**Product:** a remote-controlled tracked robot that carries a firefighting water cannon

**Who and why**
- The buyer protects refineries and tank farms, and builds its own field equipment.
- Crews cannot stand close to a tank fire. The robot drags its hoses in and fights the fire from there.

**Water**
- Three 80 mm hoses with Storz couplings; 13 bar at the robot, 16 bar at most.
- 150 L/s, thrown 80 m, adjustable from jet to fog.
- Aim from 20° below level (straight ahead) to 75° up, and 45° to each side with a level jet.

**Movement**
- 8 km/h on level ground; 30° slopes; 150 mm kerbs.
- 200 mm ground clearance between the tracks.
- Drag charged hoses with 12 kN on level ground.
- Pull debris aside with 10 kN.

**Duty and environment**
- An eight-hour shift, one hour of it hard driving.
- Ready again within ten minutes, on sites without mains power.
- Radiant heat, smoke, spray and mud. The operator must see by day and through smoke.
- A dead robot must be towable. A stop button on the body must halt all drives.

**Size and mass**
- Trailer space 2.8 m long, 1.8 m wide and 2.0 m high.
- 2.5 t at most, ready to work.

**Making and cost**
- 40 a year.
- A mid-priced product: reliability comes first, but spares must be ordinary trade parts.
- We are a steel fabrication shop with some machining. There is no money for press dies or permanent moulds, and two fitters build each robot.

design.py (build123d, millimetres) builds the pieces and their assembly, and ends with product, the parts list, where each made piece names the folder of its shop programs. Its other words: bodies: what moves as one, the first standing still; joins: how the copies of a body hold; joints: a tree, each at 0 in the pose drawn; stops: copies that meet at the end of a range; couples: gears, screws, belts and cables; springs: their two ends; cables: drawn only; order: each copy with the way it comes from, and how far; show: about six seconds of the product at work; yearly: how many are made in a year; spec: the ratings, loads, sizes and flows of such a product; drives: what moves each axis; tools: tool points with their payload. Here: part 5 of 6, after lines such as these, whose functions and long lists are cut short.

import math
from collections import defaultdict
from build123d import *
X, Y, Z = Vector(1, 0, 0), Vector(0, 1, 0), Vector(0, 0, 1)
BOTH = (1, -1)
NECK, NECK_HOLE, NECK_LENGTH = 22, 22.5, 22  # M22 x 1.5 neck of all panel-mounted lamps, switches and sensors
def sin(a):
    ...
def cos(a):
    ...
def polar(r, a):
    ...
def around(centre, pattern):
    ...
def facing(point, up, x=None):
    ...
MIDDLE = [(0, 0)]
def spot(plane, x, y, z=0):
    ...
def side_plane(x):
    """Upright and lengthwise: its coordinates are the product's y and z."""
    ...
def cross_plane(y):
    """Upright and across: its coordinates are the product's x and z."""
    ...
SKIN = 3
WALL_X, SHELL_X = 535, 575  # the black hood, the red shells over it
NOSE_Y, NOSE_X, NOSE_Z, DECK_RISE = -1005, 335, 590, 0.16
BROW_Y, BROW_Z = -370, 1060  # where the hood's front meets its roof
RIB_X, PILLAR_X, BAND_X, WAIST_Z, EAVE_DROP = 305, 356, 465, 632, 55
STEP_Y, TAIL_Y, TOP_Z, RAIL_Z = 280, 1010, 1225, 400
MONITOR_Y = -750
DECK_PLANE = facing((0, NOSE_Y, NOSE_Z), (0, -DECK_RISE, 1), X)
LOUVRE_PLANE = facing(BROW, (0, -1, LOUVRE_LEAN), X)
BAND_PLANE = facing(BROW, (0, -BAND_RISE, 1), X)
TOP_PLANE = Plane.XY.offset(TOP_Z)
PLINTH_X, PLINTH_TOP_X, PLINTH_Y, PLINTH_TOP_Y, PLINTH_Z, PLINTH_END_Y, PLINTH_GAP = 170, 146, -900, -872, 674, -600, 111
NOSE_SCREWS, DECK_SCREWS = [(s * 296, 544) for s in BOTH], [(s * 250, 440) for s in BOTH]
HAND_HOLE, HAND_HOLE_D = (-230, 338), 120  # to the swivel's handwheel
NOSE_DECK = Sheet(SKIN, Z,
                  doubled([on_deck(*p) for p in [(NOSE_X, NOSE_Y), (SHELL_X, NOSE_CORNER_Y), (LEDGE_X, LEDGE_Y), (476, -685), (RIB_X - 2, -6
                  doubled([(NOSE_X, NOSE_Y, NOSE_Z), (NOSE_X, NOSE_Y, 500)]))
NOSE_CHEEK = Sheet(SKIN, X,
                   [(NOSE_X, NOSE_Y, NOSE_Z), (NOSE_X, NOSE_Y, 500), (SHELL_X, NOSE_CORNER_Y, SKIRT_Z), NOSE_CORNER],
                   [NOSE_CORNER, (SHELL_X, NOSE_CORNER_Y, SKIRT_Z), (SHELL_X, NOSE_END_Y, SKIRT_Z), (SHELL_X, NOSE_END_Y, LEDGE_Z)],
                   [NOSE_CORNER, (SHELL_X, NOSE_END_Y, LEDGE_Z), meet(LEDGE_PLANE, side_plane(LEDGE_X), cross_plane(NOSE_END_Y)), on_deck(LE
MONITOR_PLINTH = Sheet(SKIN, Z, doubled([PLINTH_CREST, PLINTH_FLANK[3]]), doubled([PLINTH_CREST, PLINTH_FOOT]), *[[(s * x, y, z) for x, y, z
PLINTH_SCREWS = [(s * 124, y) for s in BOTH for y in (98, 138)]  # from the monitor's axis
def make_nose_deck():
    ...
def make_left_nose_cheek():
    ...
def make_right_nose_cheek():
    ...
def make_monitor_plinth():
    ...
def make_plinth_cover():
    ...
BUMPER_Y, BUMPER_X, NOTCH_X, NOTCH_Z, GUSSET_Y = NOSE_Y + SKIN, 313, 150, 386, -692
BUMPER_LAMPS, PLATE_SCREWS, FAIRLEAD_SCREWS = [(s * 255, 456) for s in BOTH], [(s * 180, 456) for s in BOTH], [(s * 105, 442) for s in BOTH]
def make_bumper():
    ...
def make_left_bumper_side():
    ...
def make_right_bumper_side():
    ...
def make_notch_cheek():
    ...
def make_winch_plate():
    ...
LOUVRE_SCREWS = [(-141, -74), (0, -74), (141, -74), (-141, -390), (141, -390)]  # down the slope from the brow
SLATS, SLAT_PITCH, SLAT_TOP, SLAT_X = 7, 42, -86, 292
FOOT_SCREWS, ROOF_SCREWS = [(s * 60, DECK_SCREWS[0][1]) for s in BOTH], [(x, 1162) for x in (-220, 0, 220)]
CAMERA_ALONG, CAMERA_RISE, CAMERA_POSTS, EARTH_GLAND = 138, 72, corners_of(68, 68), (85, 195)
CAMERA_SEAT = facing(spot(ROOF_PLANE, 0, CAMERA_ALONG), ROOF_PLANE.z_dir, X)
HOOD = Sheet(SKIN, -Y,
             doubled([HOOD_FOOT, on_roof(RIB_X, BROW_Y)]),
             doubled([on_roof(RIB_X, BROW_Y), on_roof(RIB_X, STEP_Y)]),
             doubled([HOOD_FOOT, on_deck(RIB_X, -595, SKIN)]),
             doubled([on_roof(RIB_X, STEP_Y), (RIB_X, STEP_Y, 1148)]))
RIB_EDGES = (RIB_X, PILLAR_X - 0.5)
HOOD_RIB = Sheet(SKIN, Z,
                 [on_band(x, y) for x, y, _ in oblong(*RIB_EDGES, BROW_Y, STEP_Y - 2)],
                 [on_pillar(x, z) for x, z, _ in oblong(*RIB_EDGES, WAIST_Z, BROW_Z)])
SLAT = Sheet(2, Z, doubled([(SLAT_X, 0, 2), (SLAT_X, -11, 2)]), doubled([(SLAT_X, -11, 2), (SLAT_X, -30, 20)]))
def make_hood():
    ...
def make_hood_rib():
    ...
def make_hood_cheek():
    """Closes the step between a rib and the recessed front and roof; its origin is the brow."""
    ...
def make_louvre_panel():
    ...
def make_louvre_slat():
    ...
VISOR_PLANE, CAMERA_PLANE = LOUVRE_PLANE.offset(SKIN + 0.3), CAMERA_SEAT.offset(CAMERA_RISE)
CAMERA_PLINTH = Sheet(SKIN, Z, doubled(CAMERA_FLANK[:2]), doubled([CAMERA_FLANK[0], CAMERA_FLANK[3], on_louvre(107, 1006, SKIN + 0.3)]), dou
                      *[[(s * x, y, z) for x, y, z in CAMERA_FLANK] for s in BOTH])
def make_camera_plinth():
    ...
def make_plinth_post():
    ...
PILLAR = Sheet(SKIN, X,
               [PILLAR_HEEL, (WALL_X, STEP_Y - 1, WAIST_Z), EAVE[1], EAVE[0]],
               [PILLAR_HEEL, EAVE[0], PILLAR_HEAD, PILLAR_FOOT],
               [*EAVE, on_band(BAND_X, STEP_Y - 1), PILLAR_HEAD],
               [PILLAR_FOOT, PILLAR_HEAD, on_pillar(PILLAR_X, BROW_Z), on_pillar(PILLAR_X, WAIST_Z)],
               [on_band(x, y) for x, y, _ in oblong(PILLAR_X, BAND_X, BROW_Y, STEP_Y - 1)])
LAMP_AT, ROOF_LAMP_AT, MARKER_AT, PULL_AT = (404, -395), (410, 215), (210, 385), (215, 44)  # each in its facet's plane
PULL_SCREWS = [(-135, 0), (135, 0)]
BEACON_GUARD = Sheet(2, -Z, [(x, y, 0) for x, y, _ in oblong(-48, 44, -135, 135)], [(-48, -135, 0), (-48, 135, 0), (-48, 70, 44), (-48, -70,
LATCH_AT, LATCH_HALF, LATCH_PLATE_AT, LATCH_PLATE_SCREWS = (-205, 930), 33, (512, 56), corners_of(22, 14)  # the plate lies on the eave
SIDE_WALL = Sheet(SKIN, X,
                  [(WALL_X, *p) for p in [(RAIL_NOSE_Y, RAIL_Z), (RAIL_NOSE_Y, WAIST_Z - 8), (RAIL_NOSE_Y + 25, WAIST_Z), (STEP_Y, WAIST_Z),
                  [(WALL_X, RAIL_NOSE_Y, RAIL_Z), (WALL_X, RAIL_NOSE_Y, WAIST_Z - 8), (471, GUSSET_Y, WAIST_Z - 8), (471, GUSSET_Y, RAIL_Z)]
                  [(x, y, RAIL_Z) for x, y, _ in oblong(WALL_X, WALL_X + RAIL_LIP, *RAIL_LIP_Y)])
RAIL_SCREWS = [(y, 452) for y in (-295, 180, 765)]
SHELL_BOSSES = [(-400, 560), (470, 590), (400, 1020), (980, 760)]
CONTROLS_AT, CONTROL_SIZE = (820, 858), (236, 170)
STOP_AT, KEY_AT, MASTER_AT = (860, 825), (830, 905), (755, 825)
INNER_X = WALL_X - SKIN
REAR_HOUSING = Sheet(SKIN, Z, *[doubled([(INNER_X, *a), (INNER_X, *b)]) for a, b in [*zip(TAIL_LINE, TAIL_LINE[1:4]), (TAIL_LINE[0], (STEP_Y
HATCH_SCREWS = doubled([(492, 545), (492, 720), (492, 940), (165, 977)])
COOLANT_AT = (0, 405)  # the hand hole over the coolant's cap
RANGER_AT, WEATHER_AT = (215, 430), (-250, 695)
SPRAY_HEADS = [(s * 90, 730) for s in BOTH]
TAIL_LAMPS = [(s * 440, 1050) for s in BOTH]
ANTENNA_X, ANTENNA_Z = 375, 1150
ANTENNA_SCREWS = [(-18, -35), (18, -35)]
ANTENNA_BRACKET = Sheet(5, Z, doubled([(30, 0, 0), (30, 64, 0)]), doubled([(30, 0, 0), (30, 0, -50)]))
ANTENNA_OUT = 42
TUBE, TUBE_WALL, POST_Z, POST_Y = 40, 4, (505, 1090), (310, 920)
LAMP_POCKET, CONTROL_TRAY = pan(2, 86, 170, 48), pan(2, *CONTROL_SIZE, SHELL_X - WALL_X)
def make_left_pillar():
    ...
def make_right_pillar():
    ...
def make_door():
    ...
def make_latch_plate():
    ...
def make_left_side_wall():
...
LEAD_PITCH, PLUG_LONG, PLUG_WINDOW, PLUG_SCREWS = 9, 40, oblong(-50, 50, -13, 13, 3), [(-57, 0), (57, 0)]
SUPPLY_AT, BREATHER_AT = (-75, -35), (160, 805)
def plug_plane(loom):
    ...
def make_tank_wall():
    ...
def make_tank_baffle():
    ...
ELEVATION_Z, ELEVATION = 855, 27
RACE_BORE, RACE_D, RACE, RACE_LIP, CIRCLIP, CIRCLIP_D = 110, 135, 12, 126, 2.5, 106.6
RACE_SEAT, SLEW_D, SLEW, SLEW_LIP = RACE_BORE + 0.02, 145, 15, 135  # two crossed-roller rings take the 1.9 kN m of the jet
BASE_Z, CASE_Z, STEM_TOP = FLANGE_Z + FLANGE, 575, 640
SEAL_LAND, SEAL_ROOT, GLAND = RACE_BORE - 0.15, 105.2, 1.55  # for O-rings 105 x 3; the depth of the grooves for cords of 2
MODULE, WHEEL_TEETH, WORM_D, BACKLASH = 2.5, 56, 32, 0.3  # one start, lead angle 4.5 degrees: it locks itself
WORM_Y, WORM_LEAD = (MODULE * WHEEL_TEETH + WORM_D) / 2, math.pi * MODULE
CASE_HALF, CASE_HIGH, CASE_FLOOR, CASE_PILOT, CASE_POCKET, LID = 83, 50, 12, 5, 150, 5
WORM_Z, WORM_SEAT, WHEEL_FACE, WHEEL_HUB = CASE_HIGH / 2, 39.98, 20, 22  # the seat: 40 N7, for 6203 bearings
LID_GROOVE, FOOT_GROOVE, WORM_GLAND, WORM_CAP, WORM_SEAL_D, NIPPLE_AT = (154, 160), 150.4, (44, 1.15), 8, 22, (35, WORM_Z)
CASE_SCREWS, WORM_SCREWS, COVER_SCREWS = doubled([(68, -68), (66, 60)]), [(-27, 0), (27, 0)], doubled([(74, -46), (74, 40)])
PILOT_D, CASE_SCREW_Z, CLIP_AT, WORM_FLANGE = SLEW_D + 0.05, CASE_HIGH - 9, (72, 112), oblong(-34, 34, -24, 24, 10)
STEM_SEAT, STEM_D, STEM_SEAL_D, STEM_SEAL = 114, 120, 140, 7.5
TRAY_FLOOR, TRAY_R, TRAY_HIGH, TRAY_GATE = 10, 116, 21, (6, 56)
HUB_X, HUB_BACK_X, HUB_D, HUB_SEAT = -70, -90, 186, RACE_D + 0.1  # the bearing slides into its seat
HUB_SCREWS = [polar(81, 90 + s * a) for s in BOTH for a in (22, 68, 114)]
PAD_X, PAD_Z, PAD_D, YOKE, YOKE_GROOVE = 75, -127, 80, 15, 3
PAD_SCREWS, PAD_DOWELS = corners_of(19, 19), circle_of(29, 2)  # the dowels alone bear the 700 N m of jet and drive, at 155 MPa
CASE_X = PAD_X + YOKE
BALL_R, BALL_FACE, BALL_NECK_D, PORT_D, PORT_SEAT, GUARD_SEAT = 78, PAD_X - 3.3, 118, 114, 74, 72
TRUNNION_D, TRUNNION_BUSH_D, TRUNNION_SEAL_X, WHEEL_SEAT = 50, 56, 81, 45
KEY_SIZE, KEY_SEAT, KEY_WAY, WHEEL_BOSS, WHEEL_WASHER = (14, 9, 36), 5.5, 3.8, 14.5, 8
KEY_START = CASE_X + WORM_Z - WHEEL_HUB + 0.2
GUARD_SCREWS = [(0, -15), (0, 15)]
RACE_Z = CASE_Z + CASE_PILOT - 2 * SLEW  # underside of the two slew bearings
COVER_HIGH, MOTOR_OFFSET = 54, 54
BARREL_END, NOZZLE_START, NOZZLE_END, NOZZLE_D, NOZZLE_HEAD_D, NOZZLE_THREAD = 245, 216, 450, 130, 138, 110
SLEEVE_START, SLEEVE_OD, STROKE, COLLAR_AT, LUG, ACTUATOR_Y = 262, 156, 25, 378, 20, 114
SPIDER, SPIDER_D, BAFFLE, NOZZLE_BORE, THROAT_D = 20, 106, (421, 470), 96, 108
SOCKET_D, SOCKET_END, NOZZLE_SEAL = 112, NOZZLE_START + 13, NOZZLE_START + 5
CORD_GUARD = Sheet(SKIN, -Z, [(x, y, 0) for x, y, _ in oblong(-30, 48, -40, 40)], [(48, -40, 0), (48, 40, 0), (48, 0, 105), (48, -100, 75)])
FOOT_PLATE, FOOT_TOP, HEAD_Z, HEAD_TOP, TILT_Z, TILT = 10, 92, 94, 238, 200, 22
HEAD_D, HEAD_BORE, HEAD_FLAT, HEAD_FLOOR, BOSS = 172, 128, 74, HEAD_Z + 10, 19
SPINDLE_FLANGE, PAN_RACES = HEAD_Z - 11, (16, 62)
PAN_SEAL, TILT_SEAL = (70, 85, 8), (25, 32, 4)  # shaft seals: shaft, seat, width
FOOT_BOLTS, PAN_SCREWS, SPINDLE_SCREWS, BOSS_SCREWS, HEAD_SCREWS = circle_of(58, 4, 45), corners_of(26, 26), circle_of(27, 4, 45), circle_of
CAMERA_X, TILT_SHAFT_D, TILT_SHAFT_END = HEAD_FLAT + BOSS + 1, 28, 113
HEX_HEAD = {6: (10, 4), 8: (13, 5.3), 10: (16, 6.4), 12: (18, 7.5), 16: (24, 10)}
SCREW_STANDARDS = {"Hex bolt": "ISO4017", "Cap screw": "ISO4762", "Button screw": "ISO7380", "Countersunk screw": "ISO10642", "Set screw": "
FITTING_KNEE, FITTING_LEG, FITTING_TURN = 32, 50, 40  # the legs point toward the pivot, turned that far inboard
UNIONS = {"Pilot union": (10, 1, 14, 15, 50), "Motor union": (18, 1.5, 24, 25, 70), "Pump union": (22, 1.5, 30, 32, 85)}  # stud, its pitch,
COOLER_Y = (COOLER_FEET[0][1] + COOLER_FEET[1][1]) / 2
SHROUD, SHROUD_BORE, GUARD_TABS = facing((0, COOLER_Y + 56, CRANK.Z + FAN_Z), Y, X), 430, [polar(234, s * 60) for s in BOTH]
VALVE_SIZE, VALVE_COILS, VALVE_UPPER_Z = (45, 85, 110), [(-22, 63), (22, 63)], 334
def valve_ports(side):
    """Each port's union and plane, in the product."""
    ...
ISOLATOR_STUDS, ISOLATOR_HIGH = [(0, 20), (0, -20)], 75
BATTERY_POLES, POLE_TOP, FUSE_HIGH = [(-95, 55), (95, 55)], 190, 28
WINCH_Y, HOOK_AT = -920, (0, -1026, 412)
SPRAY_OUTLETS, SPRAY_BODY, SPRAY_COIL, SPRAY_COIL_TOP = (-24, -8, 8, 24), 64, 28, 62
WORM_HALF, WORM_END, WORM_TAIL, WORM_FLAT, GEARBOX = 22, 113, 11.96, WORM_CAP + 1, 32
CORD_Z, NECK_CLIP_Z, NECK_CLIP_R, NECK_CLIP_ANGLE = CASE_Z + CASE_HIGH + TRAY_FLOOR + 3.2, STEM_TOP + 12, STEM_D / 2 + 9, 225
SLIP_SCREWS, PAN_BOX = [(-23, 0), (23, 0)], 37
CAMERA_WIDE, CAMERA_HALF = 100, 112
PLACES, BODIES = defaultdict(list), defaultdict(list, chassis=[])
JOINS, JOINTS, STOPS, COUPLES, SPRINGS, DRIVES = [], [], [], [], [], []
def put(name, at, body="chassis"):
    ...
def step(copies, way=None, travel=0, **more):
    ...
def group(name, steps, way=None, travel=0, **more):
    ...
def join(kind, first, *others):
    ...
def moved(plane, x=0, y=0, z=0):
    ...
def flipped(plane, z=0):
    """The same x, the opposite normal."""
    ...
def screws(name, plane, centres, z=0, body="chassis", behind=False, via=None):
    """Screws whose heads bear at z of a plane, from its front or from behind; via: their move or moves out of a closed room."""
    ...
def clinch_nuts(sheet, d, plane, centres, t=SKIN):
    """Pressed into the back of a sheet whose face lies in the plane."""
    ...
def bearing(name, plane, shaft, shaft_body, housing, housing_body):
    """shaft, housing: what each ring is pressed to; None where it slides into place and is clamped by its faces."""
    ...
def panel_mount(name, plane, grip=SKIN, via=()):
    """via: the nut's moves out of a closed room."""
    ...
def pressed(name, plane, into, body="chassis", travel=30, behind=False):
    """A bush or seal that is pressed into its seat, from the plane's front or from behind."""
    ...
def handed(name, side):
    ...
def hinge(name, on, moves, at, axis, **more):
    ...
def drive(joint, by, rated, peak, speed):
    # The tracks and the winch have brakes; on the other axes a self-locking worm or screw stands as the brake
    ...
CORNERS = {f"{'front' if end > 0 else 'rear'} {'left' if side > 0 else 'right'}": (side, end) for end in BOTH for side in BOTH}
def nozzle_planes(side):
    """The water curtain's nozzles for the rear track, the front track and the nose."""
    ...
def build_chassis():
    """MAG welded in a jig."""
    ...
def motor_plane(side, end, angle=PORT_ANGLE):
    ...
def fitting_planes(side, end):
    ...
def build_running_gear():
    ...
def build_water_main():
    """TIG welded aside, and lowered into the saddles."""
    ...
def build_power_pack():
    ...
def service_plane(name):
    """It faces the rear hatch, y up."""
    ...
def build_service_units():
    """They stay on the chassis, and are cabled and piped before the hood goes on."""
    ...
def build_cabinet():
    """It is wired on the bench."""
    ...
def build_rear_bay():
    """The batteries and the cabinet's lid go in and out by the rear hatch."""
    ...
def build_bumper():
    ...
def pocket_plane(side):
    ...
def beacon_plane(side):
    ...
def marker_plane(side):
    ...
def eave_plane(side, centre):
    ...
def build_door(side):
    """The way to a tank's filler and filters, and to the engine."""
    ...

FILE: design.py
def build_hood():
    """The black weldment, the red weldments screwed to it and their fittings are lowered over the chassis as one."""
    housing = put("Rear housing", REAR_HOUSING.place())
    bars = [put("Roof bar", Pos(0, y, POST_Z[1] + TUBE / 2)) for y in POST_Y] + [put("Front bar", moved(DECK_PLANE, 0, DECK_SCREWS[0][1], -2 * SKIN - TUBE / 2))]
    bushes = [put("Bar bush", moved(DECK_PLANE, *c, -2 * SKIN)) for c in DECK_SCREWS + FOOT_SCREWS]
    join("weld", bars[2], *bushes)
    crossing = [step(bars[:2], -X, 1100), *group("front bar", [step(bars[2]), step(bushes, DECK_PLANE.z_dir, 20)], -X, 1100)]
    masts = [c for s in BOTH for c in around((s * ANTENNA_X, ANTENNA_Z), ANTENNA_SCREWS)]
    order = [step(housing), clinch_nuts(housing, 6, facing(Y * TAIL_Y, Y, -X), HATCH_SCREWS + masts)]
    fittings = []
    for s in BOTH:
        wall, pillar = put(handed("side wall", s), SIDE_WALL.place(s)), put(handed("pillar", s), PILLAR.place(s))
        posts = [put("Frame post", facing((s * (INNER_X - TUBE / 2), y, sum(POST_Z) / 2), X, Z)) for y in POST_Y]
        pocket = put("Lamp pocket", pocket_plane(s).location * LAMP_POCKET.place())
        nuts = [clinch_nuts(pillar, 4, eave_plane(s, centre), pattern) for centre, pattern in ((PULL_AT, PULL_SCREWS), (LATCH_PLATE_AT, LATCH_PLATE_SCREWS))]
        join("weld", wall, housing, pillar, *posts, *bars[:2])
        join("weld", pillar, pocket, bars[2])
        for post, bar in zip(posts, bars):
            join("weld", post, bar)
        order += [step(wall, s * X, 100), *group(handed("pillar", s).lower(), [step(pillar), *nuts, step(pocket, -s * X, 120)], s * X, 220),
                  *(crossing if s > 0 else []), step(posts, -Z, 720), *build_door(s)]

    hood = put("Hood", HOOD.place())
    red = [step(hood), clinch_nuts(hood, 6, LOUVRE_PLANE, LOUVRE_SCREWS), clinch_nuts(hood, 6, facing(Y * STEP_Y, Y, -X), ROOF_SCREWS)]
    for s in BOTH:
        cheek = put("Hood cheek", moved(side_plane(s * (RIB_X + SKIN / 2) - SKIN / 2), BROW_Y, BROW_Z))
        rib = put("Hood rib", Pos(-sum(RIB_EDGES) * (s < 0), 0, 0) * HOOD_RIB.place())
        join("weld", cheek, hood, rib)
        red += [step(cheek, s * X, 20), step(rib, s * X, 20)]
    red += [step([put("Plinth post", moved(CAMERA_SEAT, *c)) for c in CAMERA_POSTS], CAMERA_SEAT.z_dir, 160), screws("Button screw M6x12", CAMERA_SEAT, CAMERA_POSTS, -SKIN, behind=True)]
    order += [*group("red hood", red, Vector(0, -0.2, 1).normalized(), 620), screws("Button screw M6x10", cross_plane(STEP_Y), ROOF_SCREWS, -SKIN, behind=True, via=Y * 100), screws("Button screw M8x12", DECK_PLANE, FOOT_SCREWS, -SKIN)]
    panel = put("Louvre panel", LOUVRE_PLANE)
    slats = [put("Louvre slat", moved(LOUVRE_PLANE, 0, SLAT_TOP - k * SLAT_PITCH, SKIN).location * SLAT.place()) for k in range(SLATS)]
    join("weld", panel, *slats)
    order += [*group("louvre", [step(panel), step(slats, LOUVRE_PLANE.z_dir, 20)], LOUVRE_PLANE.z_dir, 350), screws("Button screw M6x10", LOUVRE_PLANE, LOUVRE_SCREWS, SKIN)]

    for s in BOTH:
        wall, out, pull, plate = side_plane(s * WALL_X), s * X, eave_plane(s, PULL_AT), eave_plane(s, LATCH_PLATE_AT)
        order += [step(put("Flush pull", pull), pull.z_dir, 90), screws("Button screw M4x8", pull, PULL_SCREWS, 2),
                  step(put("Latch plate", plate), plate.z_dir, 90), screws("Button screw M4x10", plate, LATCH_PLATE_SCREWS, SKIN)]
        shell, shoulder = put(handed("side shell", s), SIDE_SHELL.place(s)), put(handed("shoulder", s), SHOULDER.place(s))
        front, strip = (put(piece, facing((0, SHOULDER_Y + SKIN * (s > 0), 0), -s * Y, out)) for piece in ("Shoulder front", "Shell front"))
        back = put("Shoulder back", facing(spot(SLOPE_PLANE, 0, 0, -SKIN * (s > 0)), s * SLOPE_PLANE.z_dir, out))
        bosses = [put("Shell boss", facing(spot(wall, *c), out)) for c in SHELL_BOSSES]
        join("weld", shell, shoulder, strip, *bosses)
        join("weld", shoulder, front, back)
        nuts = [clinch_nuts(shell, 6, side_plane(SHELL_X), around(CONTROLS_AT, BEZEL_SCREWS))] if s > 0 else []
        order += [*group(handed("shell", s).lower(), [step(shell), *nuts, step(bosses, -out, 60), step(strip, -out, 60), step(shoulder, Z, 200), step(front, -Y, 30), step(back, SLOPE_PLANE.z_dir, 220)], out, 300),
                  screws("Hex bolt M8x20", wall, SHELL_BOSSES, -s * SKIN, behind=s > 0, via=Vector(-s * 200, -130, 0))]
        bracket = facing((s * ANTENNA_X, TAIL_Y, ANTENNA_Z), Z, X)
        fittings += [*panel_mount("Head lamp", pocket_plane(s).offset(2), 2), *panel_mount("Marker lamp", marker_plane(s)),
                     step(put("Beacon guard", beacon_plane(s).location * BEACON_GUARD.place()), BAND_PLANE.z_dir, 200), *panel_mount("Beacon", beacon_plane(s).offset(2), SKIN + 2),
                     step(put("Antenna bracket", bracket.location * ANTENNA_BRACKET.place()), Y, 70), screws("Button screw M6x12", cross_plane(TAIL_Y), around((s * ANTENNA_X, ANTENNA_Z), ANTENNA_SCREWS), -ANTENNA_BRACKET.t, behind=True),
                     *panel_mount("Antenna", moved(bracket, 0, ANTENNA_OUT), ANTENNA_BRACKET.t), *panel_mount("Cable gland", facing((s * ANTENNA_X, TAIL_Y, ANTENNA_Z - 75), Y))]
    controls = moved(side_plane(WALL_X), *CONTROLS_AT)
    order.append(step(put("Control tray", controls.location * CONTROL_TRAY.place()), X, 60))
    for name, centre in (("Stop button", STOP_AT), ("Key switch", KEY_AT), ("Battery switch", MASTER_AT)):
        order += panel_mount(name, moved(side_plane(WALL_X), *centre, 2), SKIN + 2)
    order += [step(put("Control bezel", controls.offset(SHELL_X - WALL_X)), X, 20), screws("Button screw M6x10", controls, BEZEL_SCREWS, SHELL_X - WALL_X + 2)]
    for name, centre in (("Ranger", RANGER_AT), ("Weather sensor", WEATHER_AT), *[("Spray head", c) for c in SPRAY_HEADS]):
        fittings += panel_mount(name, moved(TOP_PLANE, *centre))
    fittings += [*panel_mount("Earth gland", moved(CAMERA_SEAT, *EARTH_GLAND)), pressed("Roof plug", moved(TOP_PLANE, *COOLANT_AT), housing, travel=20)]
    for x, z in TAIL_LAMPS:
        fittings += panel_mount("Tail lamp", facing((x, TAIL_Y, z), Y))
    return [*group("hood", order + fittings, Z, 900), *[screws("Button screw M10x14", side_plane(s * WALL_X), RAIL_SCREWS, behind=s < 0) for s in BOTH]]


BALL = Vector(0, MONITOR_Y, ELEVATION_Z)
JET = Vector(0, -cos(ELEVATION), sin(ELEVATION))
NOZZLE = facing(BALL, JET, X)
SWIVEL_CASE, ELEVATION_CASE = facing((0, MONITOR_Y, CASE_Z), Z, X), facing(BALL + X * CASE_X, X, -Z)


def worm_drive(name, plane, body, case, wheel, phase, motor_screw, flange):
    """The worm with its bearings, seals, cap, handwheel and gearmotor, in a gear case whose wheel is in."""
    turning, axis = f"{name} worm", plane.x_dir
    fixed = facing(spot(plane, 0, WORM_Y, WORM_Z), axis, plane.y_dir)
    spun = facing(fixed.origin, axis, plane.y_dir * cos(phase) + plane.z_dir * sin(phase))
    worm, seat, hand = put("Worm", spun, turning), flipped(fixed, -CASE_HALF), flipped(spun, -CASE_HALF - WORM_FLAT)
    cap = put("Worm cap", seat, body)
    motor = put(f"{name.capitalize()} gearmotor", fixed.offset(CASE_HALF), body), put(f"{name.capitalize()} output", spun.offset(CASE_HALF), turning)
    hinge(turning, body, turning, fixed.origin, axis)
    COUPLES.append({"follows": turning, "drive": name, "ratio": WHEEL_TEETH, "between": [worm, wheel]})
    drive(name, motor, 180, 300, 10)
    return [step(worm, -axis, 210, lead=WORM_LEAD, at=list(fixed.origin)),
            *[step(bearing("Worm bearing", p.offset(CASE_HALF - 12), worm, turning, case, body), p.z_dir, 50) for p in (fixed, flipped(fixed))],
            *[step(put("Cap seal", p.offset(CASE_HALF - WORM_GLAND[1] / 2), body), p.z_dir, 40) for p in (fixed, flipped(fixed))],
            step(cap, -axis, 40), screws("Cap screw M5x16", seat, WORM_SCREWS, WORM_CAP, body), pressed("Worm seal", seat.offset(1), cap, body, 40),
            step(put("Handwheel", hand, turning), -axis, 30), screws("Set screw M6x8", facing(spot(hand, 13, 0, 6.5), hand.x_dir), MIDDLE, body=turning),
            step(motor, axis, 40), screws(motor_screw, fixed, WORM_SCREWS, CASE_HALF + flange, body),
            step(put("Grease nipple", facing(spot(plane, NIPPLE_AT[0], -CASE_HALF, NIPPLE_AT[1]), -plane.y_dir), body), -plane.y_dir, 20)]


def build_nozzle():
    up, lug = NOZZLE.y_dir, moved(NOZZLE, 0, ACTUATOR_Y)
    nozzle, sleeve, bumper = put("Nozzle body", NOZZLE, "barrel"), put("Pattern sleeve", NOZZLE, "sleeve"), put("Nozzle bumper", NOZZLE, "sleeve")
    mount, actuator = put("Actuator mount", NOZZLE.offset(SLEEVE_START - LUG), "barrel"), (put("Nozzle actuator", lug, "barrel"), put("Actuator rod", lug, "sleeve"))
    join("glue", sleeve, bumper)

    def set_screws(d, z, body):
        return [screws("Set screw M6x8", facing(spot(NOZZLE, s * (d / 2 + 8), 0, z + LUG / 2), s * X), MIDDLE, body=body) for s in BOTH]

    JOINTS.append({"name": "pattern", "type": "slide", "on": "barrel", "moves": "sleeve", "at": list(BALL + JET * COLLAR_AT), "axis": list(JET), "range": [0, STROKE]})
    STOPS.extend([{"joint": "pattern", "at": 0, "between": [sleeve, mount]}, {"joint": "pattern", "at": STROKE, "between": [sleeve, nozzle]}])
    drive("pattern", actuator, 500, 750, 6)
    stem = [step(put("Baffle stem", NOZZLE, "barrel")), step(put("Spider", NOZZLE.offset(BARREL_END), "barrel"), -JET, 45), step(put("Lock nut M12", flipped(NOZZLE, BARREL_END), "barrel"), -JET, 20)]
    seal = step(put("Nozzle seal", NOZZLE.offset(NOZZLE_SEAL), "barrel"), JET, 30)
    head = group("nozzle", [step(nozzle), step(put("Sleeve seal", NOZZLE.offset(COLLAR_AT + STROKE + 16), "barrel"), JET, 30), step(sleeve, -JET, 260), step(bumper, JET, 80),
                            step(put("Sleeve collar", NOZZLE.offset(COLLAR_AT), "sleeve"), -JET, 200), *set_screws(SLEEVE_OD, COLLAR_AT, "sleeve"),
                            step(mount, -JET, 60), *set_screws(NOZZLE_D, SLEEVE_START - LUG, "barrel"), step(actuator, up, 70),
                            screws("Cap screw M8x30", lug, MIDDLE, SLEEVE_START - LUG, "barrel", behind=True), screws("Cap screw M8x30", lug, MIDDLE, COLLAR_AT + LUG, "sleeve"),
                            *group("baffle stem", stem, -JET, 280), step(put("Baffle", NOZZLE, "barrel"), JET, 80), step(put("Dome nut", NOZZLE.offset(BAFFLE[1]), "barrel"), JET, 20)], JET, 40)
    return [seal, *head]

def build_monitor():
    foot, across, ball_plane = facing((0, MONITOR_Y, 0), Z, X), facing(BALL, X, Y), facing(BALL, X, JET)
    base = put("Monitor base", foot.offset(BASE_Z))
    order = [*group("monitor base", [step(base), step(put("Swivel seal", foot.offset(BASE_Z - 8)), -Z, 12)], Z, 60), screws("Cap screw M16x60", foot, MONITOR_BOLTS, CASE_Z - 18)]

    level, top = SWIVEL_CASE.offset(WORM_Z), SWIVEL_CASE.offset(CASE_HIGH)
    neck_copy, stem, wheel, case = put("Gooseneck", Pos(BALL), "turret"), put("Swivel stem", level, "turret"), put("Swivel wheel", level, "turret"), put("Gear case", SWIVEL_CASE)
    tray, clip = put("Cord tray", top), put("Neck clip", facing(spot(foot, 0, 0, NECK_CLIP_Z), Z, polar(1, NECK_CLIP_ANGLE)), "turret")
    join("weld", neck_copy, stem)  # TIG; the stem's seats are finished afterwards
    join("clamp", clip, neck_copy)
    turret = [step(neck_copy), step(stem, -Z, 20), step(clip, in_place="opened"), *group("cord tray", [step(tray), pressed("Stem seal", top, tray, behind=True)], -Z, 120),
              step(put("Wheel key", moved(level, STEM_SEAT / 2 - 4, 0, 3.5), "turret"), X, 70),
              step(wheel, -Z, 110), screws("Set screw M6x8", facing(spot(level, 0, -STEM_SEAT / 2 - 7.98, WHEEL_HUB - 6), -Y), MIDDLE, body="turret"),
              *group("swivel case", [step(case), step(put("Lid seal", top.offset(-GLAND / 2)), Z, 10), step(put("Cord clip", moved(top, *CLIP_AT)), Z, 20), screws("Cap screw M5x12", top, [CLIP_AT], 1.5)], -Z, 110),
              *[screws("Cap screw M5x16", top, [(x, y)], LID, via=[Z * TRAY_HIGH, Vector(0, 3 * y)]) for x, y in COVER_SCREWS],
              *[step(bearing("Slew bearing", foot.offset(z), stem, "turret", None, "chassis"), -Z, 70) for z in (RACE_Z + SLEW, RACE_Z)],
              step(put("Large circlip", foot.offset(RACE_Z - CIRCLIP), "turret"), -Z, 25), step(put("Swivel seal", foot.offset(RACE_Z - 13), "turret"), -Z, 12),
              step(put("Case seal", SWIVEL_CASE.offset(GLAND / 2)), -Z, 60), *worm_drive("swivel", SWIVEL_CASE, "chassis", case, wheel, 0, "Cap screw M5x16", 6)]

    ball, barrel, race = put("Ball elbow", ball_plane, "barrel"), put("Barrel", NOZZLE, "barrel"), HUB_X - RACE
    join("weld", ball, barrel)  # TIG; the elbow's spigot is finished afterwards, in line with its trunnion
    guard = facing(BALL + NOZZLE.y_dir * GUARD_SEAT, NOZZLE.y_dir, X)
    turret += group("ball elbow", [step(ball), step(barrel, JET, 40), step(bearing("Swivel bearing", across.offset(race), ball, "barrel", None, "turret"), -X, 40),
                                   step(put("Large circlip", across.offset(race - CIRCLIP), "barrel"), -X, 25), step(put("Swivel seal", across.offset(race - 13), "barrel"), -X, 12),
                                   step(put("Trunnion seal", across.offset(TRUNNION_SEAL_X), "barrel"), X, 50)], X, 350)
    yoke, bush = put("Yoke plate", across.offset(PAD_X), "turret"), put("Trunnion bush", flipped(across, PAD_X), "turret")
    join("press", yoke, bush)
    level, top = ball_plane.offset(CASE_X + WORM_Z), ELEVATION_CASE.offset(CASE_HIGH)
    wheel, case = put("Elevation wheel", flipped(level), "barrel"), put("Gear case", ELEVATION_CASE, "turret")
    turret += [step(put("Race retainer", across.offset(HUB_X), "turret"), Z, 250), screws("Cap screw M8x28", across, HUB_SCREWS, HUB_BACK_X, "turret", behind=True),
               *[pressed("Yoke dowel", moved(across, *c, PAD_X - YOKE), neck_copy, "turret") for c in around((0, PAD_Z), PAD_DOWELS)],
               *group("yoke", [step(yoke), step(bush, -X, 25)], X, 180), screws("Cap screw M10x35", across, around((0, PAD_Z), PAD_SCREWS), CASE_X, "turret"),
               step(put("Pilot ring", ELEVATION_CASE.offset(-YOKE_GROOVE), "turret"), X, 60), step(put("Case seal", ELEVATION_CASE.offset(GLAND / 2), "turret"), X, 60),
               *[step(put("Elevation key", moved(facing(BALL, X, s * JET), WHEEL_SEAT / 2 - KEY_SEAT, 0, KEY_START), "barrel"), X, 60) for s in BOTH],
               step(case, X, 160), screws("Cap screw M8x55", ELEVATION_CASE, CASE_SCREWS, CASE_SCREW_Z, "turret"),
               step(wheel, X, 150), step(put("Wheel washer", level.offset(WHEEL_BOSS), "barrel"), X, 120), screws("Countersunk screw M8x25", level, MIDDLE, WHEEL_BOSS + WHEEL_WASHER, "barrel"),
               *worm_drive("elevation", ELEVATION_CASE, "turret", case, wheel, -(90 + ELEVATION) * WHEEL_TEETH % 360, "Cap screw M5x40", GEARBOX),
               step(put("Lid seal", top.offset(-GLAND / 2), "turret"), path=[[2, 0, 0], [0, -200, 0]]), step(put("Gear lid", top, "turret"), path=[[1, 0, 0], [0, -220, 0]]),
               step(put("Drive cover", top.offset(LID), "turret"), X, 110), screws("Cap screw M5x20", top, COVER_SCREWS, LID + 4, "turret"),
               step(put("Cord guard", guard.location * CORD_GUARD.place(), "barrel"), guard.z_dir, 150), screws("Button screw M6x12", guard, [(z, x) for x, z in GUARD_SCREWS], SKIN, "barrel")]
    hinge("swivel", "chassis", "turret", SWIVEL_CASE.origin, Z, range=[-170, 170], after={"elevation": 90 - ELEVATION})  # with the jet low, the controller stops it short of the hood
    hinge("elevation", "turret", "barrel", BALL, -X, range=[-30 - ELEVATION, 90 - ELEVATION])
    COUPLES[-1]["ratio"] *= -1  # raising the jet turns the wheel backward
    ways = [(30, (0, -140, 0)), (30, (66, 60, 15)), (19, (-100, 90, 60)), (30, (0, -140, 0))]  # of the case's screws, out from under the turret
    return [*order, *group("monitor", turret, Z, 800),
            *[screws("Cap screw M8x55", SWIVEL_CASE, [c], CASE_SCREW_Z, via=[Z * lift, Vector(out)]) for c, (lift, out) in zip(CASE_SCREWS, ways)]]


def build_nose():
    deck, plinth = put("Nose deck", NOSE_DECK.place()), put("Monitor plinth", MONITOR_PLINTH.place())
    cheeks = [put(handed("nose cheek", s), NOSE_CHEEK.place(s)) for s in BOTH]
    join("weld", deck, plinth, *cheeks)
    top = facing((0, MONITOR_Y, PLINTH_Z), Z, X)
    return [*group("nose", [step(plinth), clinch_nuts(plinth, 4, top, PLINTH_SCREWS), step(deck, -Z, 80), *[step(c, s * X, 260) for c, s in zip(cheeks, BOTH)]], -Y, 650),
            pressed("Hand plug", moved(DECK_PLANE, *HAND_HOLE), deck, travel=20),
            screws("Button screw M8x16", cross_plane(NOSE_Y), NOSE_SCREWS), screws("Button screw M8x16", DECK_PLANE, DECK_SCREWS),
            *[step(put("Plinth cover", facing(spot(top, 0, 0, 1 - s), s * Z, s * X)), path=[[s * 150, 0, 0], [0, -600, 0]]) for s in BOTH], screws("Button screw M4x8", top, PLINTH_SCREWS, 2, via=X * 130)]


TILT_AT = spot(CAMERA_PLANE, 0, 0, TILT_Z)
TILTED = facing(TILT_AT, CAMERA_PLANE.z_dir * cos(TILT) - CAMERA_PLANE.y_dir * sin(TILT), X)


def build_camera_head():
    seat, up = CAMERA_PLANE, CAMERA_PLANE.z_dir
    axle = facing(TILT_AT, X, TILTED.z_dir)
    spindle, housing, shaft, foot = put("Pan spindle", seat, "pan head"), put("Head housing", seat, "pan head"), put("Tilt shaft", axle, "cameras"), put("Camera foot", seat)
    tilt_motor, pan_motor = (put("Tilt gearmotor", seat, "pan head"), put("Tilt output", axle, "cameras")), (put("Pan gearmotor", seat), put("Pan output", seat, "pan head"))
    head = [step(housing), step(spindle, -up, 20), step(tilt_motor, up, 150), screws("Cap screw M5x30", seat, SPINDLE_SCREWS, SPINDLE_FLANGE, "pan head", behind=True),
            *group("tilt shaft", [step(shaft), step(put("Wheel key", moved(axle, 10), "cameras"), axle.x_dir, 15)], X, 220),
            step(put("Head seal", seat.offset(HEAD_TOP - GLAND / 2), "pan head"), up, 30), step(put("Head lid", seat.offset(HEAD_TOP), "pan head"), up, 30), screws("Cap screw M5x16", seat, HEAD_SCREWS, HEAD_TOP + 7, "pan head")]
    for s, name, pane in ((1, "Daylight camera", "Camera window"), (-1, "Thermal camera", "Thermal window")):
        flank, middle = facing(TILT_AT + X * s * HEAD_FLAT, s * X, up), moved(TILTED, s * (CAMERA_X + CAMERA_WIDE / 2))
        boss, camera = put("Tilt boss", flank, "pan head"), put(name, middle, "cameras")
        glass = put(pane, facing(spot(middle, 0, 4 - CAMERA_HALF), -TILTED.y_dir), "cameras")
        join("glue", camera, glass)
        head += [*group(handed("tilt boss", s).lower(), [step(boss), step(bearing("Camera bearing", flank, shaft, "cameras", boss, "pan head"), -s * X, 20),
                                                         pressed("Tilt seal", flank.offset(BOSS - TILT_SEAL[2]), boss, "pan head"), step(put("Boss seal", flank.offset(GLAND / 2), "pan head"), -s * X, 20)], s * X, 50),
                 screws("Cap screw M5x16", flank, BOSS_SCREWS, 7, "pan head"), step(camera, s * X, 30), step(glass, -TILTED.y_dir, 60),
                 screws("Set screw M6x35", TILTED, [(s * (CAMERA_X + 10), 0)], -47.48, "cameras", behind=True)]
    under = flipped(seat, -PAN_BOX)
    slip_ring = put("Slip ring", under), put("Slip ring rotor", under, "pan head")
    join("glue", slip_ring[1], spindle)  # with a retaining compound that can be undone
    races = [bearing("Camera bearing", seat.offset(z), spindle, "pan head", foot, "chassis") for z in PAN_RACES]
    steps = [step(foot), step(races[0], -up, 40), step(races[1], up, 50), pressed("Pan seal", seat.offset(FOOT_TOP - PAN_SEAL[2]), foot),
             *group("pan head", head, up, 160), step(put("Small circlip", seat.offset(PAN_RACES[0] - 1.2), "pan head"), -up, 60),
             step(put("Camera base", seat), -up, 60), screws("Cap screw M6x20", seat, FOOT_BOLTS, behind=True), step(pan_motor, -up, 50), screws("Cap screw M5x45", seat, PAN_SCREWS, -PAN_BOX, behind=True),
             step(slip_ring, -up, 30), screws("Button screw M4x8", under, SLIP_SCREWS, 3)]
    hinge("pan", "chassis", "pan head", seat.origin, up, range=[-180, 180])
    hinge("tilt", "pan head", "cameras", TILT_AT, -X, range=[TILT - 90, TILT + 90])
    drive("pan", pan_motor, 8, 12, 40)
    drive("tilt", tilt_motor, 8, 12, 20)
    return [step(put("Camera plinth", CAMERA_PLINTH.place()), up, 300), *group("camera head", steps, up, 250), screws("Cap screw M6x25", seat, CAMERA_POSTS, FOOT_PLATE)]


ORDER = [*build_chassis(), *build_bumper(), *build_running_gear(), *build_water_main(), *build_power_pack(), *build_service_units(), *build_cabinet(), *build_hood(),
         *build_rear_bay(), *build_monitor(), *build_nose(), *build_nozzle(), *build_camera_head()]
SCREWS = sorted(name for name in PLACES if name.rpartition(" M")[0] in SCREW_STANDARDS)


# ---------------------------------------------------------------- hoses and cables

CABLES = []
RISER_Y = 645  # where the hood's leads rise, ahead of the cabinet


def run(d, *corners):
    """Points along straight runs and bends of up to five diameters; a body's name among the corners holds from there on."""
    body, spots = "chassis", []
    for corner in corners:
        body, spots = (corner, spots) if isinstance(corner, str) else (body, [*spots, (body, Vector(corner))])
    legs = [b - a for (_, a), (_, b) in zip(spots, spots[1:])]
    turns = [0, *[math.tan(math.radians(a.get_angle(b) / 2)) for a, b in zip(legs, legs[1:])], 0]
    points = [(*spots[0], legs[0])]
    for k, (on, at) in enumerate(spots[1:-1], 1):
        reach = turns[k] * min(5 * d, *[(legs[j].length - 1) / (turns[j] + turns[j + 1]) for j in (k - 1, k)])
        points += [(on, at - legs[k - 1].normalized() * reach, legs[k - 1]), (on, at + legs[k].normalized() * reach, legs[k])][:1 + (reach > 0.1)]
    return [*points, (*spots[-1], legs[-1])]


def lay(d, points, finish="black rubber"):
    CABLES.append({"d": d, "finish": finish, "through": [[body, [round(v, 2) for v in at], [round(v, 4) for v in way.normalized()]] for body, at, way in points]})


def cable(d, *corners, finish="black rubber"):
    lay(d, run(d, *corners), finish)


def coil(body, start, end, turns, first, r=19):
    """A coiled cord about the line from start to end; it begins on the side that first points to."""
    axis = Vector(end) - Vector(start)
    plane, rise = facing(start, axis, axis.cross(first).cross(axis)), axis.length / turns / 4
    return [(body, spot(plane, *polar(r, 90 * k), k * rise), spot(plane, *polar(r * math.pi / 2, 90 * k + 90), rise) - plane.origin) for k in range(round(4 * turns) + 1)]


def tail(point, lead):
    _, at, way = point
    return at, at + way.normalized() * lead


def into(plane, aside=0, lead=35):
    """The last two corners of a lead to the neck of a panel-mounted part."""
    return spot(plane, aside, 0, -NECK_LENGTH - lead), spot(plane, aside, 0, -NECK_LENGTH)


def link(a, b):
    return *into(a, 5)[::-1], *into(b, -5)


def to_valve(side, port, lead):
    """The last two corners of a hose to a valve block."""
    union, plane = valve_ports(side)[port]
    return [spot(plane, 0, 0, UNIONS[union][-1] + out) for out in (lead, 0)]


def lay_motor_hoses():
    """They leave the tub beside the pivot, so that rocking bends them (to R60, for compact hose) and does not pull them."""
    bows = [[(398, -150, 185), (400, -40, 234)], [(406, -158, 241), (412, -15, 268)], [(405, -175, 277), (422, 15, 295)], [(365, -170, 218), (393, -65, 231)], [(358, -172, 238), (386, -72, 245)]]  # x, v, z
    for name, (side, end) in CORNERS.items():
        motor, y = motor_plane(side, end), PIVOT_Y[end]
        starts = [[spot(f, 0, 0, FITTING_KNEE) + (f.x_dir + f.z_dir).normalized() * (FITTING_LEG + lead) for lead in (0, 25)] for f in fitting_planes(side, end)]
        starts += sorted(([spot(motor, 75, across, -180), spot(motor, 125, across, -180)] for across in (-15, 15)), key=lambda pair: pair[0].Z)
        for k, (first, bow, (d, v, x)) in enumerate(zip(starts, bows, HOSE_LANES)):
            lead, union = to_valve(side, (end, k), 35 if end > 0 else 18)
            inside = [(side * x, y + v, HOSE_Z), (side * x, 80, HOSE_Z), (side * x, 230, union.Z), lead] if end > 0 else [(side * (TUB_X - HULL - 18), y - v, HOSE_Z), lead] * (k % 2)
            cable(d, f"{name} unit", *first, *[(side * u, y + end * w, z) for u, w, z in bow], "chassis", (side * (TUB_X + 4 * d), y + end * v, HOSE_Z), *inside, union)


def on_tank(side, name, z):
    return Vector(side * TANK_MIDDLE[0], TANK_MIDDLE[1] + TANK_PORTS[name], DECK_TOP + 2 * TANK_BASE + TANK_HIGH + z)


def lay_hoses():
    # Between pumps, valves, tanks, engine and cooler
    cooler = SHROUD.origin.Y
    release = service_plane("Release pump")
    for port in ("forward", "reverse"):
        left, right = to_valve(1, port, 145), to_valve(-1, port, 35)
        cable(25, (60, left[0].Y, left[0].Z), *left)
        cable(25, *[(x, right[0].Y + 135, 630) for x in (-60, right[0].X)], *right)
    for s in BOTH:
        for port in ("pilot", "drain"):
            lead, union = to_valve(s, port, 170)
            cable(10, (s * 60, lead.Y, lead.Z), lead, union)
        start = spot(release, -26, -28, 25 + 10 * s)
        cable(8, start, (10 * s - 60, start.Y, start.Z), (10 * s - 60, 780, 538), *to_valve(s, "release", 118))  # by hand, the brakes open and the loops are bypassed
    start = spot(release, -26, 30, 25)
    cable(8, start, (-20, start.Y, start.Z), (-20, 860, 520), (-20, 800, 520), (-20, 800, 555))  # the hand pump draws from a pump's case
    for a, way in ((120, [(340, 530, 835), (215, 530, 680), (60, 530, 680)]), (60, [(455, 500, 835), (455, 600, 580), (300, 712, 580), (60, 712, 580)])):  # each pump's suction, 1.1 m/s
        cable(28, *[on_tank(1, "Suction filter", 35) + Vector(polar(r, a)) for r in (45, 112)], *way)
    cable(23, (-30, 530, 555), (-30, 530, 470), (-150, 515, 492), (-240, 400, 505), (-240, cooler, 505))  # each pump's case drain, DN16, 1.6 m/s
    cable(23, (-30, 690, 555), (-30, 690, 474), (-66, 600, 482), (-66, 520, 526), (-175, 490, 531), (-240, 400, 531), (-240, cooler, 531))
    cable(28, (240, cooler, 965), (240, -150, 965), on_tank(1, "Return filter", 205), on_tank(1, "Return filter", 100))  # return, DN19, 2.2 m/s
    cable(32, (-220, cooler, 915), (-220, -112, 915), (-110, -112, 915))  # coolant
    cable(32, (242, cooler, 645), (242, -110, 645), (140, -110, 645))
    y = COOLANT_AT[1]
    cable(8, (-195, COOLER_Y, 1000), (-195, COOLER_Y, 1027), (-195, 330, 1036), (-195, y, 1140), (-110, y, 1140))  # the cooler vents to the expansion tank
    cable(16, (-85, y, 1030), (-85, y, 940), (-205, 380, 838), (-205, 250, 838), (-140, 250, 838))  # and that fills the engine
    cable(10, on_tank(-1, "Suction filter", 80) + X * 45, (-280, 205, 880), (-280, 120, 820), (-205, 120, 820))  # fuel
    cable(8, (-205, 70, 820), (-280, 70, 820), (-280, -15, 870), on_tank(-1, "Return filter", 70) + X * 38)
    cable(14, (100, 60, 435), (100, 60, 385), (*OIL_DRAIN_AT, 320), (*OIL_DRAIN_AT, TUB_Z + NECK_LENGTH))  # the sump drains through the floor


def lay_water_curtain():
    # Each valve feeds the nozzles of its side's tracks, one at the nose and one head on the roof
    for s, head in zip(BOTH, SPRAY_HEADS):
        x, lane, (rear, front, nose) = s * (HEADER_HALF + PIPE_PLATE + SPRAY_BODY), s * (HORN_X + DECK_X) / 2, nozzle_planes(s)
        ways = [(417, [(lane, 880), (lane, 420)], into(rear, lead=267)), (429, [(lane, 880), (lane, -690)], into(front, lead=93)), (441, [(lane, 880), (lane, -730)], into(nose, lead=63)),
                (456, [(x, 884), (s * 500, 884)], [(s * 500, 884, 1160), *into(moved(TOP_PLANE, *head), lead=43)])]
        for y, (z, level, last) in zip(SPRAY_OUTLETS, ways):
            cable(12, (x, HEADER_Y + y, PIPE_Z + 16), (x, HEADER_Y + y, z), *[(*c, z) for c in level], *last)


def in_cabinet(*corners):
    return [spot(CABINET_PLANE, *c) for c in corners]


def socket(name, high):
    """The last two corners of a lead to the board."""
    return in_cabinet(*[(BOARD_AT[0] + SOCKETS[name], BOARD_AT[1] + SOCKET_Y + 2, w) for w in (high, 9.6)])


def pin(name, out):
    """A lead's diameter, and its place so far outside the cabinet's back."""
    loom, leads = next((loom, leads) for loom, (_, _, leads) in LOOMS.items() if name in leads)
    return leads[name], spot(plug_plane(loom), (list(leads).index(name) - (len(leads) - 1) / 2) * LEAD_PITCH, 0, out)


def from_plug(name, y, z=None):
    """A lead's diameter and first corners: forward to y, then up or down to z."""
    d, at = pin(name, PLUG_LONG)
    return d, at, (at.X, y, at.Z), *([(at.X, y, z)] if z else [])


def lay_cabinet():
    # Inside the cabinet
    cable(12, *in_cabinet((*SUPPLY_AT, NECK_LENGTH), (*SUPPLY_AT, 118)), *socket("supply", 118))
    for name, d, u in (("drives", 9, -105), ("logic", 6, -38)):
        cable(d, *in_cabinet((u, -75, 47), (u, -75, 100)), *socket(name, 100))
    cable(6, *in_cabinet((85, 125, 37), (85, 125, 100)), *socket("radio", 100))
    cable(6, *in_cabinet((95, 90, 37), (95, 90, 78), (95, -75, 78), (95, -75, 47)))  # CAN and video
    for name, high in (("stop", 40), ("key", 50), ("tail lamps", 80), ("left lamps", 60), ("right lamps", 70)):
        cable(*pin(name, -14), *[pin(name, -high)[1] + Z * up for up in (0, 40)], *socket(name, high))
    for name, high, u, v, w in (("right antenna", 112, 80, 105, 37), ("left antenna", 122, 80, 165, 37), ("driving camera", 60, 80, 85, 37), ("slip ring", 75, -92, -75, 47), ("elevation", 75, -15, -75, 47), ("engine", 75, 45, -75, 47)):
        cable(*pin(name, -14), pin(name, -high)[1], *in_cabinet((u, v, high), (u, v, w)))  # to the radio; one tail from each plug to the controller


def lay_supply():
    # Batteries, starter, fuses and winch: 13 across is 50 mm2, 9 is 16 mm2, 12 is 2 x 6 mm2
    poles, isolator = DECK_TOP + 2 + POLE_TOP, service_plane("Isolator")
    live, switched = (spot(isolator, *c, ISOLATOR_HIGH - 12) for c in ISOLATOR_STUDS)
    (outer, y), (inner, _) = around((BATTERY_X, 0), BATTERY_POLES)
    minus, plus, red = BATTERY_Y[0] + y, BATTERY_Y[1] - y, "red plastic"
    fuses, contactor = (facing((*c, DECK_TOP + BOX_SIZE[2]), Z, X) for c in (FUSE_BOX_AT, CONTACTOR_AT))

    def stud_on(box, x, y, lead):
        return spot(box, x, y), spot(box, x, y, lead)

    def earth(screw, z):
        return (*screw, z), (*screw, DECK_TOP + TANK_BASE + HEX_HEAD[10][1])

    cable(13, (outer, minus, poles), (outer, minus, poles + 45), (outer + 45, minus - 24, poles + 100), (outer + 45, plus + 24, poles + 100), (outer, plus, poles + 45), (outer, plus, poles))
    cable(13, (inner, minus, poles), (inner, minus, 680), (-275, 560, 680), (-275, 350, 680), (-220, 350, 680))
    cable(13, (-140, 270, 590), (-285, 270, 590), (-285, 460, 590), *earth((-TANK_SCREWS[1][0], TANK_SCREWS[1][1]), 520))  # the engine's earth strap
    cable(13, (inner, plus, poles + FUSE_HIGH), (inner, plus, 770), (live.X, live.Y, 770), live + Z * 13, finish=red)
    cable(13, switched - X * 13, switched - X * 58, (switched.X - 58, switched.Y, 815), (-270, 600, 815), (-270, 340, 800), (-175, 340, 800), (-175, 340, 725), finish=red)
    cable(13, switched + X * 13, (40, switched.Y, switched.Z), (40, switched.Y, 520), (40, 695, 520), (310, 695, 520), *stud_on(fuses, 20, 40, 60)[::-1], finish=red)
    switch, plug = into(moved(side_plane(WALL_X), *MASTER_AT, 2), lead=22), spot(isolator, 0, 40, 22)
    cable(5, *switch[::-1], switch[0] + Z * 160, (-60, plug.Y, 985), (-60, plug.Y, 790), plug + Z * 25, plug)
    cable(13, (-175, 185, 680), (-175, 120, 680), (-195, 60, 720), (-195, 5, 720), finish=red)  # alternator
    supply = spot(CABINET_PLANE, *SUPPLY_AT, -30)
    cable(12, *stud_on(fuses, supply.X - FUSE_BOX_AT[0], 20, supply.Z - fuses.origin.Z), supply)
    cable(9, *stud_on(fuses, 20, -40, 30), *earth(TANK_SCREWS[1], 490))
    cable(9, *stud_on(fuses, -20, -40, 40), (LOOM_X, 480, 500), (LOOM_X, -420, 500), *stud_on(contactor, -20, 40, 40)[::-1], finish=red)
    cable(9, *stud_on(contactor, 20, 40, 30), *earth(TANK_SCREWS[0], 490))
    for x, lane in ((-20, 185), (0, 205)):  # winch motor
        cable(9, *stud_on(contactor, x, -40, 50), (lane + 75, -700, 510), (lane, WINCH_Y, 545), (lane, WINCH_Y, WINCH_Z + 48))
    cable(*from_plug("contactor", 640), (LOOM_X, 470, 515), (LOOM_X, -460, 515), *stud_on(contactor, -10, 0, 55)[::-1])
    stop, key = (moved(side_plane(WALL_X), *c, 2) for c in (STOP_AT, KEY_AT))
    cable(*from_plug("stop", RISER_Y, 960), (485, STOP_AT[0], 960), *into(stop, lead=30))
    cable(*from_plug("key", RISER_Y, KEY_AT[1]), (478, 720, KEY_AT[1]), *into(key, lead=37))


def lay_looms():
    # Under the hood
    x, coil_x = plug_plane("chassis").origin.X, HEADER_HALF + PIPE_PLATE + SPRAY_COIL
    cable(*from_plug("engine", 610), (x, 490, 600), (x, 230, 600), (140, 230, 600))
    cable(*from_plug("front pump", 565), (85, 565, 735))  # pump coils
    cable(*from_plug("rear pump", 660), (75, 660, 735), (75, 729, 735))
    cable(*from_plug("oil sender", 670), (360, 590, 775), (TANK_MIDDLE[0], 470, 870), on_tank(1, "Tank sender", 70), on_tank(1, "Tank sender", 16))
    cable(*from_plug("fuel sender", 625), (200, 625, 725), (120, 625, 780), (-TANK_MIDDLE[0], 625, 780), (-TANK_MIDDLE[0], 470, 870), on_tank(-1, "Tank sender", 70), on_tank(-1, "Tank sender", 16))
    coil_y, coil_z, edge = VALVE_AT[1] + VALVE_COILS[1][1], FLOOR_Z + VALVE_SIZE[2] + 24, VALVE_AT[0] + VALVE_COILS[1][0]
    cable(*from_plug("left valves", 657, 465), (edge, coil_y, 465), (edge, coil_y, coil_z))  # valve coils
    cable(*from_plug("right valves", 647, 473), (-edge, coil_y, 473), (-edge, coil_y, coil_z))
    cable(*from_plug("left spray", 677, 470), (x, 900, 470), (coil_x, HEADER_Y, 470), (coil_x, HEADER_Y, PIPE_Z + SPRAY_COIL_TOP))  # spray valves
    cable(*from_plug("right spray", 667, 482), (60, 700, 482), (-185, 790, 482), (-185, 870, 470), (-coil_x, HEADER_Y, 470), (-coil_x, HEADER_Y, PIPE_Z + SPRAY_COIL_TOP))
    motor = spot(SWIVEL_CASE, CASE_HALF + 155, WORM_Y, WORM_Z)
    cable(*from_plug("swivel", 622), (LOOM_X, 455, 547), (LOOM_X, -560, 547), (LOOM_X, motor.Y, motor.Z), motor)
    lamp, camera = (moved(cross_plane(BUMPER_Y), *c, SKIN) for c in BUMPER_LAMPS)
    cable(*from_plug("driving camera", 634), (LOOM_X, 465, 525), (LOOM_X, -700, 525), (262, -940, 565), (-255, -940, 565), *into(camera, lead=43))
    cable(*from_plug("left lamps", RISER_Y, 1030), (400, -60, 1030), *into(beacon_plane(1).offset(2), -5, 50))
    cable(*from_plug("right lamps", RISER_Y, 1070), (300, 700, 1070), (-400, 700, 1070), (-400, -60, 1030), *into(beacon_plane(-1).offset(2), -5, 50))
    for s in BOTH:
        gap = s * LAMP_NOTCH[0], BAFFLE_Y, LAMP_NOTCH[1]
        cable(6, *into(beacon_plane(s).offset(2), 5)[::-1], Vector(gap) + Y * 40, Vector(gap) - Y * 30, *into(marker_plane(s), -5))
        cable(6, *link(marker_plane(s), pocket_plane(s).offset(2)))
        mast, z = (s * ANTENNA_X, TAIL_Y + ANTENNA_OUT), ANTENNA_Z - 75
        cable(*from_plug(handed("antenna", s).lower(), RISER_Y, z + 15 - 15 * s), (mast[0], 800, z), (*mast, z), (*mast, ANTENNA_Z - NECK_LENGTH))
    cable(6, *into(pocket_plane(1).offset(2), 5)[::-1], (400, -520, 560), (298, -620, 540), (298, -945, 540), *into(lamp))
    tails = [facing((x, TAIL_Y, z), Y, -X) for x, z in TAIL_LAMPS]
    cable(*from_plug("tail lamps", RISER_Y, 1000), (445, 860, TAIL_LAMPS[0][1]), into(tails[0], -5)[1])
    cable(6, *link(*tails))
    cable(*from_plug("ranger", RISER_Y, 1160), *into(moved(TOP_PLANE, *RANGER_AT), lead=43))
    cable(*from_plug("weather", RISER_Y, 1140), *into(moved(TOP_PLANE, *WEATHER_AT), lead=63))


def lay_camera_leads():
    def at(*c):
        return spot(CAMERA_PLANE, *c)

    cable(*from_plug("pan", RISER_Y, 1060), (LOOM_X, 100, 1060), (LOOM_X, -150, 1060), at(0, 42, -108), at(0, 42, 1 - PAN_BOX))
    cable(*from_plug("slip ring", RISER_Y, 1074), (LOOM_X, 100, 1074), (LOOM_X, -200, 1074), at(0, 0, -112), at(0, 0, -PAN_BOX - 26))
    rotor = 12 - PAN_BOX
    cable(4, "pan head", at(0, 3.5, rotor), at(0, 3.5, HEAD_FLOOR + 30))
    for s in BOTH:
        cable(4, "pan head", at(s * 2.5, -1.5, rotor), at(s * 2.5, -1.5, HEAD_FLOOR + 16), at(s * 45, -1.5, HEAD_FLOOR + 16), at(s * 42, 30, HEAD_FLOOR + 45),
              "cameras", spot(TILTED, s * 40, 0, -32), spot(TILTED, s * 40, 0), spot(TILTED, s * (CAMERA_X + 20), 0))
    cable(10, at(47, 47, 78), at(85, 115, 70), at(*EARTH_GLAND, 0), at(*EARTH_GLAND, -145), (320, 60, 1095), (320, POST_Y[0] - TUBE / 2, POST_Z[1] + TUBE / 2))  # the head's earth

def lay_monitor_cords():
    def in_tray(k, steps=27):
        a, r = 90 + 45 * k, CLIP_AT[1] + (NECK_CLIP_R - CLIP_AT[1]) * k / steps
        return "chassis" if k < steps - 3 else "turret", Vector(*polar(r, a), max(CORD_Z, NECK_CLIP_Z - 6 * (steps - k))) + Y * MONITOR_Y, Vector(polar(1, a + 90))

    def by_ball(*corners):
        return [BALL + Vector(c) for c in corners]

    motor_x, motor_y, clip = CASE_X + WORM_Z + MOTOR_OFFSET, WORM_Y - 22, MONITOR_Y + CLIP_AT[1]
    low, high = coil("turret", (85, -915, 722), (150, -868, 748), 7, Z), coil("barrel", spot(NOZZLE, 34, 140, 222), spot(NOZZLE, 52, 110, 115), 8.5, -NOZZLE.y_dir)
    spiral = [in_tray(k) for k in range(28)]
    feed = run(*from_plug("elevation", 628), (LOOM_X, 460, 535), (LOOM_X, -520, 535), (150, -615, 560), (115, clip, CORD_Z), spiral[0][1])
    loop = run(6, "turret", *tail(spiral[-1], 36), (-45, -835, 700), (-150, -828, 740), (-170, -822, 805), (-72, -832, 754), (0, -838, 748), *tail(low[0], -30)[::-1])
    lay(6, [*feed, *spiral[1:-1], *loop, *low[1:-1], *run(6, "turret", *tail(low[-1], 38), *by_ball((190, -55, -100), (156, 0, -110), (156, 0, -35), (motor_x, motor_y, -35)))])
    lay(6, [*run(6, "barrel", spot(NOZZLE, 34, ACTUATOR_Y, 290), spot(NOZZLE, 62, ACTUATOR_Y, 290), *tail(high[0], -26)[::-1]), *high[1:-1],
            *run(6, "barrel", *tail(high[-1], 25), "turret", *by_ball((156, -12, 125), (156, -12, 20), (motor_x, motor_y, 20)))])


def lay_rope():
    x, y, z = HOOK_AT
    lay(6, [*run(6, (x, WINCH_Y - 31, WINCH_Z + 35.5), (x, BUMPER_Y + 14, WINCH_Z + 3), (x, y, WINCH_Z + 3), (x, y, z + 8)), ("hook", Vector(HOOK_AT), -Z)], "steel")


for lay_some in (lay_motor_hoses, lay_hoses, lay_water_curtain, lay_cabinet, lay_supply, lay_looms, lay_camera_leads, lay_monitor_cords, lay_rope):
    lay_some()


def copies(name, piece):
    return [place * piece for place in PLACES[name]]


if __name__ == "__main__":
    assembly = Compound(children=[
        *copies("Nose deck", make_nose_deck()),  # Nose deck
        *copies("Left nose cheek", make_left_nose_cheek()),  # Left nose cheek
        *copies("Right nose cheek", make_right_nose_cheek()),  # Right nose cheek
        *copies("Left bumper side", make_left_bumper_side()),  # Left bumper side
        *copies("Right bumper side", make_right_bumper_side()),  # Right bumper side
        *copies("Notch cheek", make_notch_cheek()),  # Notch cheek
        *copies("Hood rib", make_hood_rib()),  # Hood rib
        *copies("Hood cheek", make_hood_cheek()),  # Hood cheek
        *copies("Louvre panel", make_louvre_panel()),  # Louvre panel
        *copies("Louvre slat", make_louvre_slat()),  # Louvre slat
        *copies("Right side shell", make_right_side_shell()),  # Right side shell
        *copies("Left shoulder", make_left_shoulder()),  # Left shoulder
        *copies("Right shoulder", make_right_shoulder()),  # Right shoulder
        *copies("Shoulder front", make_shoulder_front()),  # Shoulder front
        *copies("Shell front", make_shell_front()),  # Shell front
        *copies("Shoulder back", make_shoulder_back()),  # Shoulder back
        *copies("Bumper", make_bumper()),  # Bumper
        *copies("Hood", make_hood()),  # Hood
        *copies("Left side shell", make_left_side_shell()),  # Left side shell
        *copies("Monitor plinth", make_monitor_plinth()),  # Monitor plinth
        *copies("Plinth cover", make_plinth_cover()),  # Plinth cover
        *copies("Winch plate", make_winch_plate()),  # Winch plate
        *copies("Camera plinth", make_camera_plinth()),  # Camera plinth
        *copies("Rear hatch", make_rear_hatch()),  # Rear hatch
        *copies("Beacon guard", make_beacon_guard()),  # Beacon guard
        *copies("Antenna bracket", make_antenna_bracket()),  # Antenna bracket
        *copies("Control tray", make_control_tray()),  # Control tray
        *copies("Control bezel", make_control_bezel()),  # Control bezel
        *copies("Left front cover", make_left_front_cover()),  # Left front cover
        *copies("Right front cover", make_right_front_cover()),  # Right front cover
        *copies("Left rear cover", make_left_rear_cover()),  # Left rear cover
        *copies("Right rear cover", make_right_rear_cover()),  # Right rear cover
        *copies("Door", make_door()),  # Door
        *copies("Latch plate", make_latch_plate()),  # Latch plate
        *copies("Bar bush", make_bar_bush()),  # Bar bush
        *copies("Left side wall", make_left_side_wall()),  # Left side wall
        *copies("Right side wall", make_right_side_wall()),  # Right side wall
        *copies("Lamp pocket", make_lamp_pocket()),  # Lamp pocket
        *copies("Tank wall", make_tank_wall()),  # Tank wall
        *copies("Tank baffle", make_tank_baffle()),  # Tank baffle
        *copies("Left pillar", make_left_pillar()),  # Left pillar
        *copies("Right pillar", make_right_pillar()),  # Right pillar
        *copies("Rear housing", make_rear_housing()),  # Rear housing
        *copies("Frame post", make_frame_post()),  # Frame post
        *copies("Roof bar", make_roof_bar()),  # Roof bar
        *copies("Front bar", make_front_bar()),  # Front bar
        *copies("Plinth post", make_plinth_post()),  # Plinth post
        *copies("Shell boss", make_shell_boss()),  # Shell boss
        *copies("Inner plate", make_inner_plate()),  # Inner plate
        *copies("Outer plate", make_outer_plate()),  # Outer plate
        *copies("Track skid", make_track_skid()),  # Track skid
        *copies("Pivot sleeve", make_pivot_sleeve()),  # Pivot sleeve
        *copies("Pivot bush", make_pivot_bush()),  # Pivot bush
        *copies("Limit pin", make_limit_pin()),  # Limit pin
        *copies("Jack plate", make_jack_plate()),  # Jack plate
        *copies("Motor guard", make_motor_guard()),  # Motor guard
        *copies("Idler fork", make_idler_fork()),  # Idler fork
        *copies("Fork pad", make_fork_pad()),  # Fork pad
        *copies("Road wheel", make_road_wheel()),  # Road wheel
        *copies("Idler hub", make_idler_hub()),  # Idler hub
        *copies("Idler disc", make_idler_disc()),  # Idler disc
        *copies("Axle", make_axle()),  # Axle
        *copies("Axle spacer", make_axle_spacer()),  # Axle spacer
        *copies("Tie bar", make_tie_bar()),  # Tie bar
        *copies("Cover post", make_cover_post()),  # Cover post
        *copies("Cover rib", make_cover_rib()),  # Cover rib
        *copies("Sprocket", make_sprocket()),  # Sprocket
        *copies("Sprocket hub", make_sprocket_hub()),  # Sprocket hub
        *copies("End cap", make_end_cap()),  # End cap
        *copies("Pivot cap", make_pivot_cap()),  # Pivot cap
        *copies("Sliding seat", make_sliding_seat()),  # Sliding seat
        *copies("Guide sleeve", make_guide_sleeve()),  # Guide sleeve
        *copies("Guide rod", make_guide_rod()),  # Guide rod
        *copies("Pivot shaft", make_pivot_shaft()),  # Pivot shaft
        *copies("Pivot spring", make_pivot_spring()),  # Pivot spring
        *copies("Limit block", make_limit_block()),  # Limit block
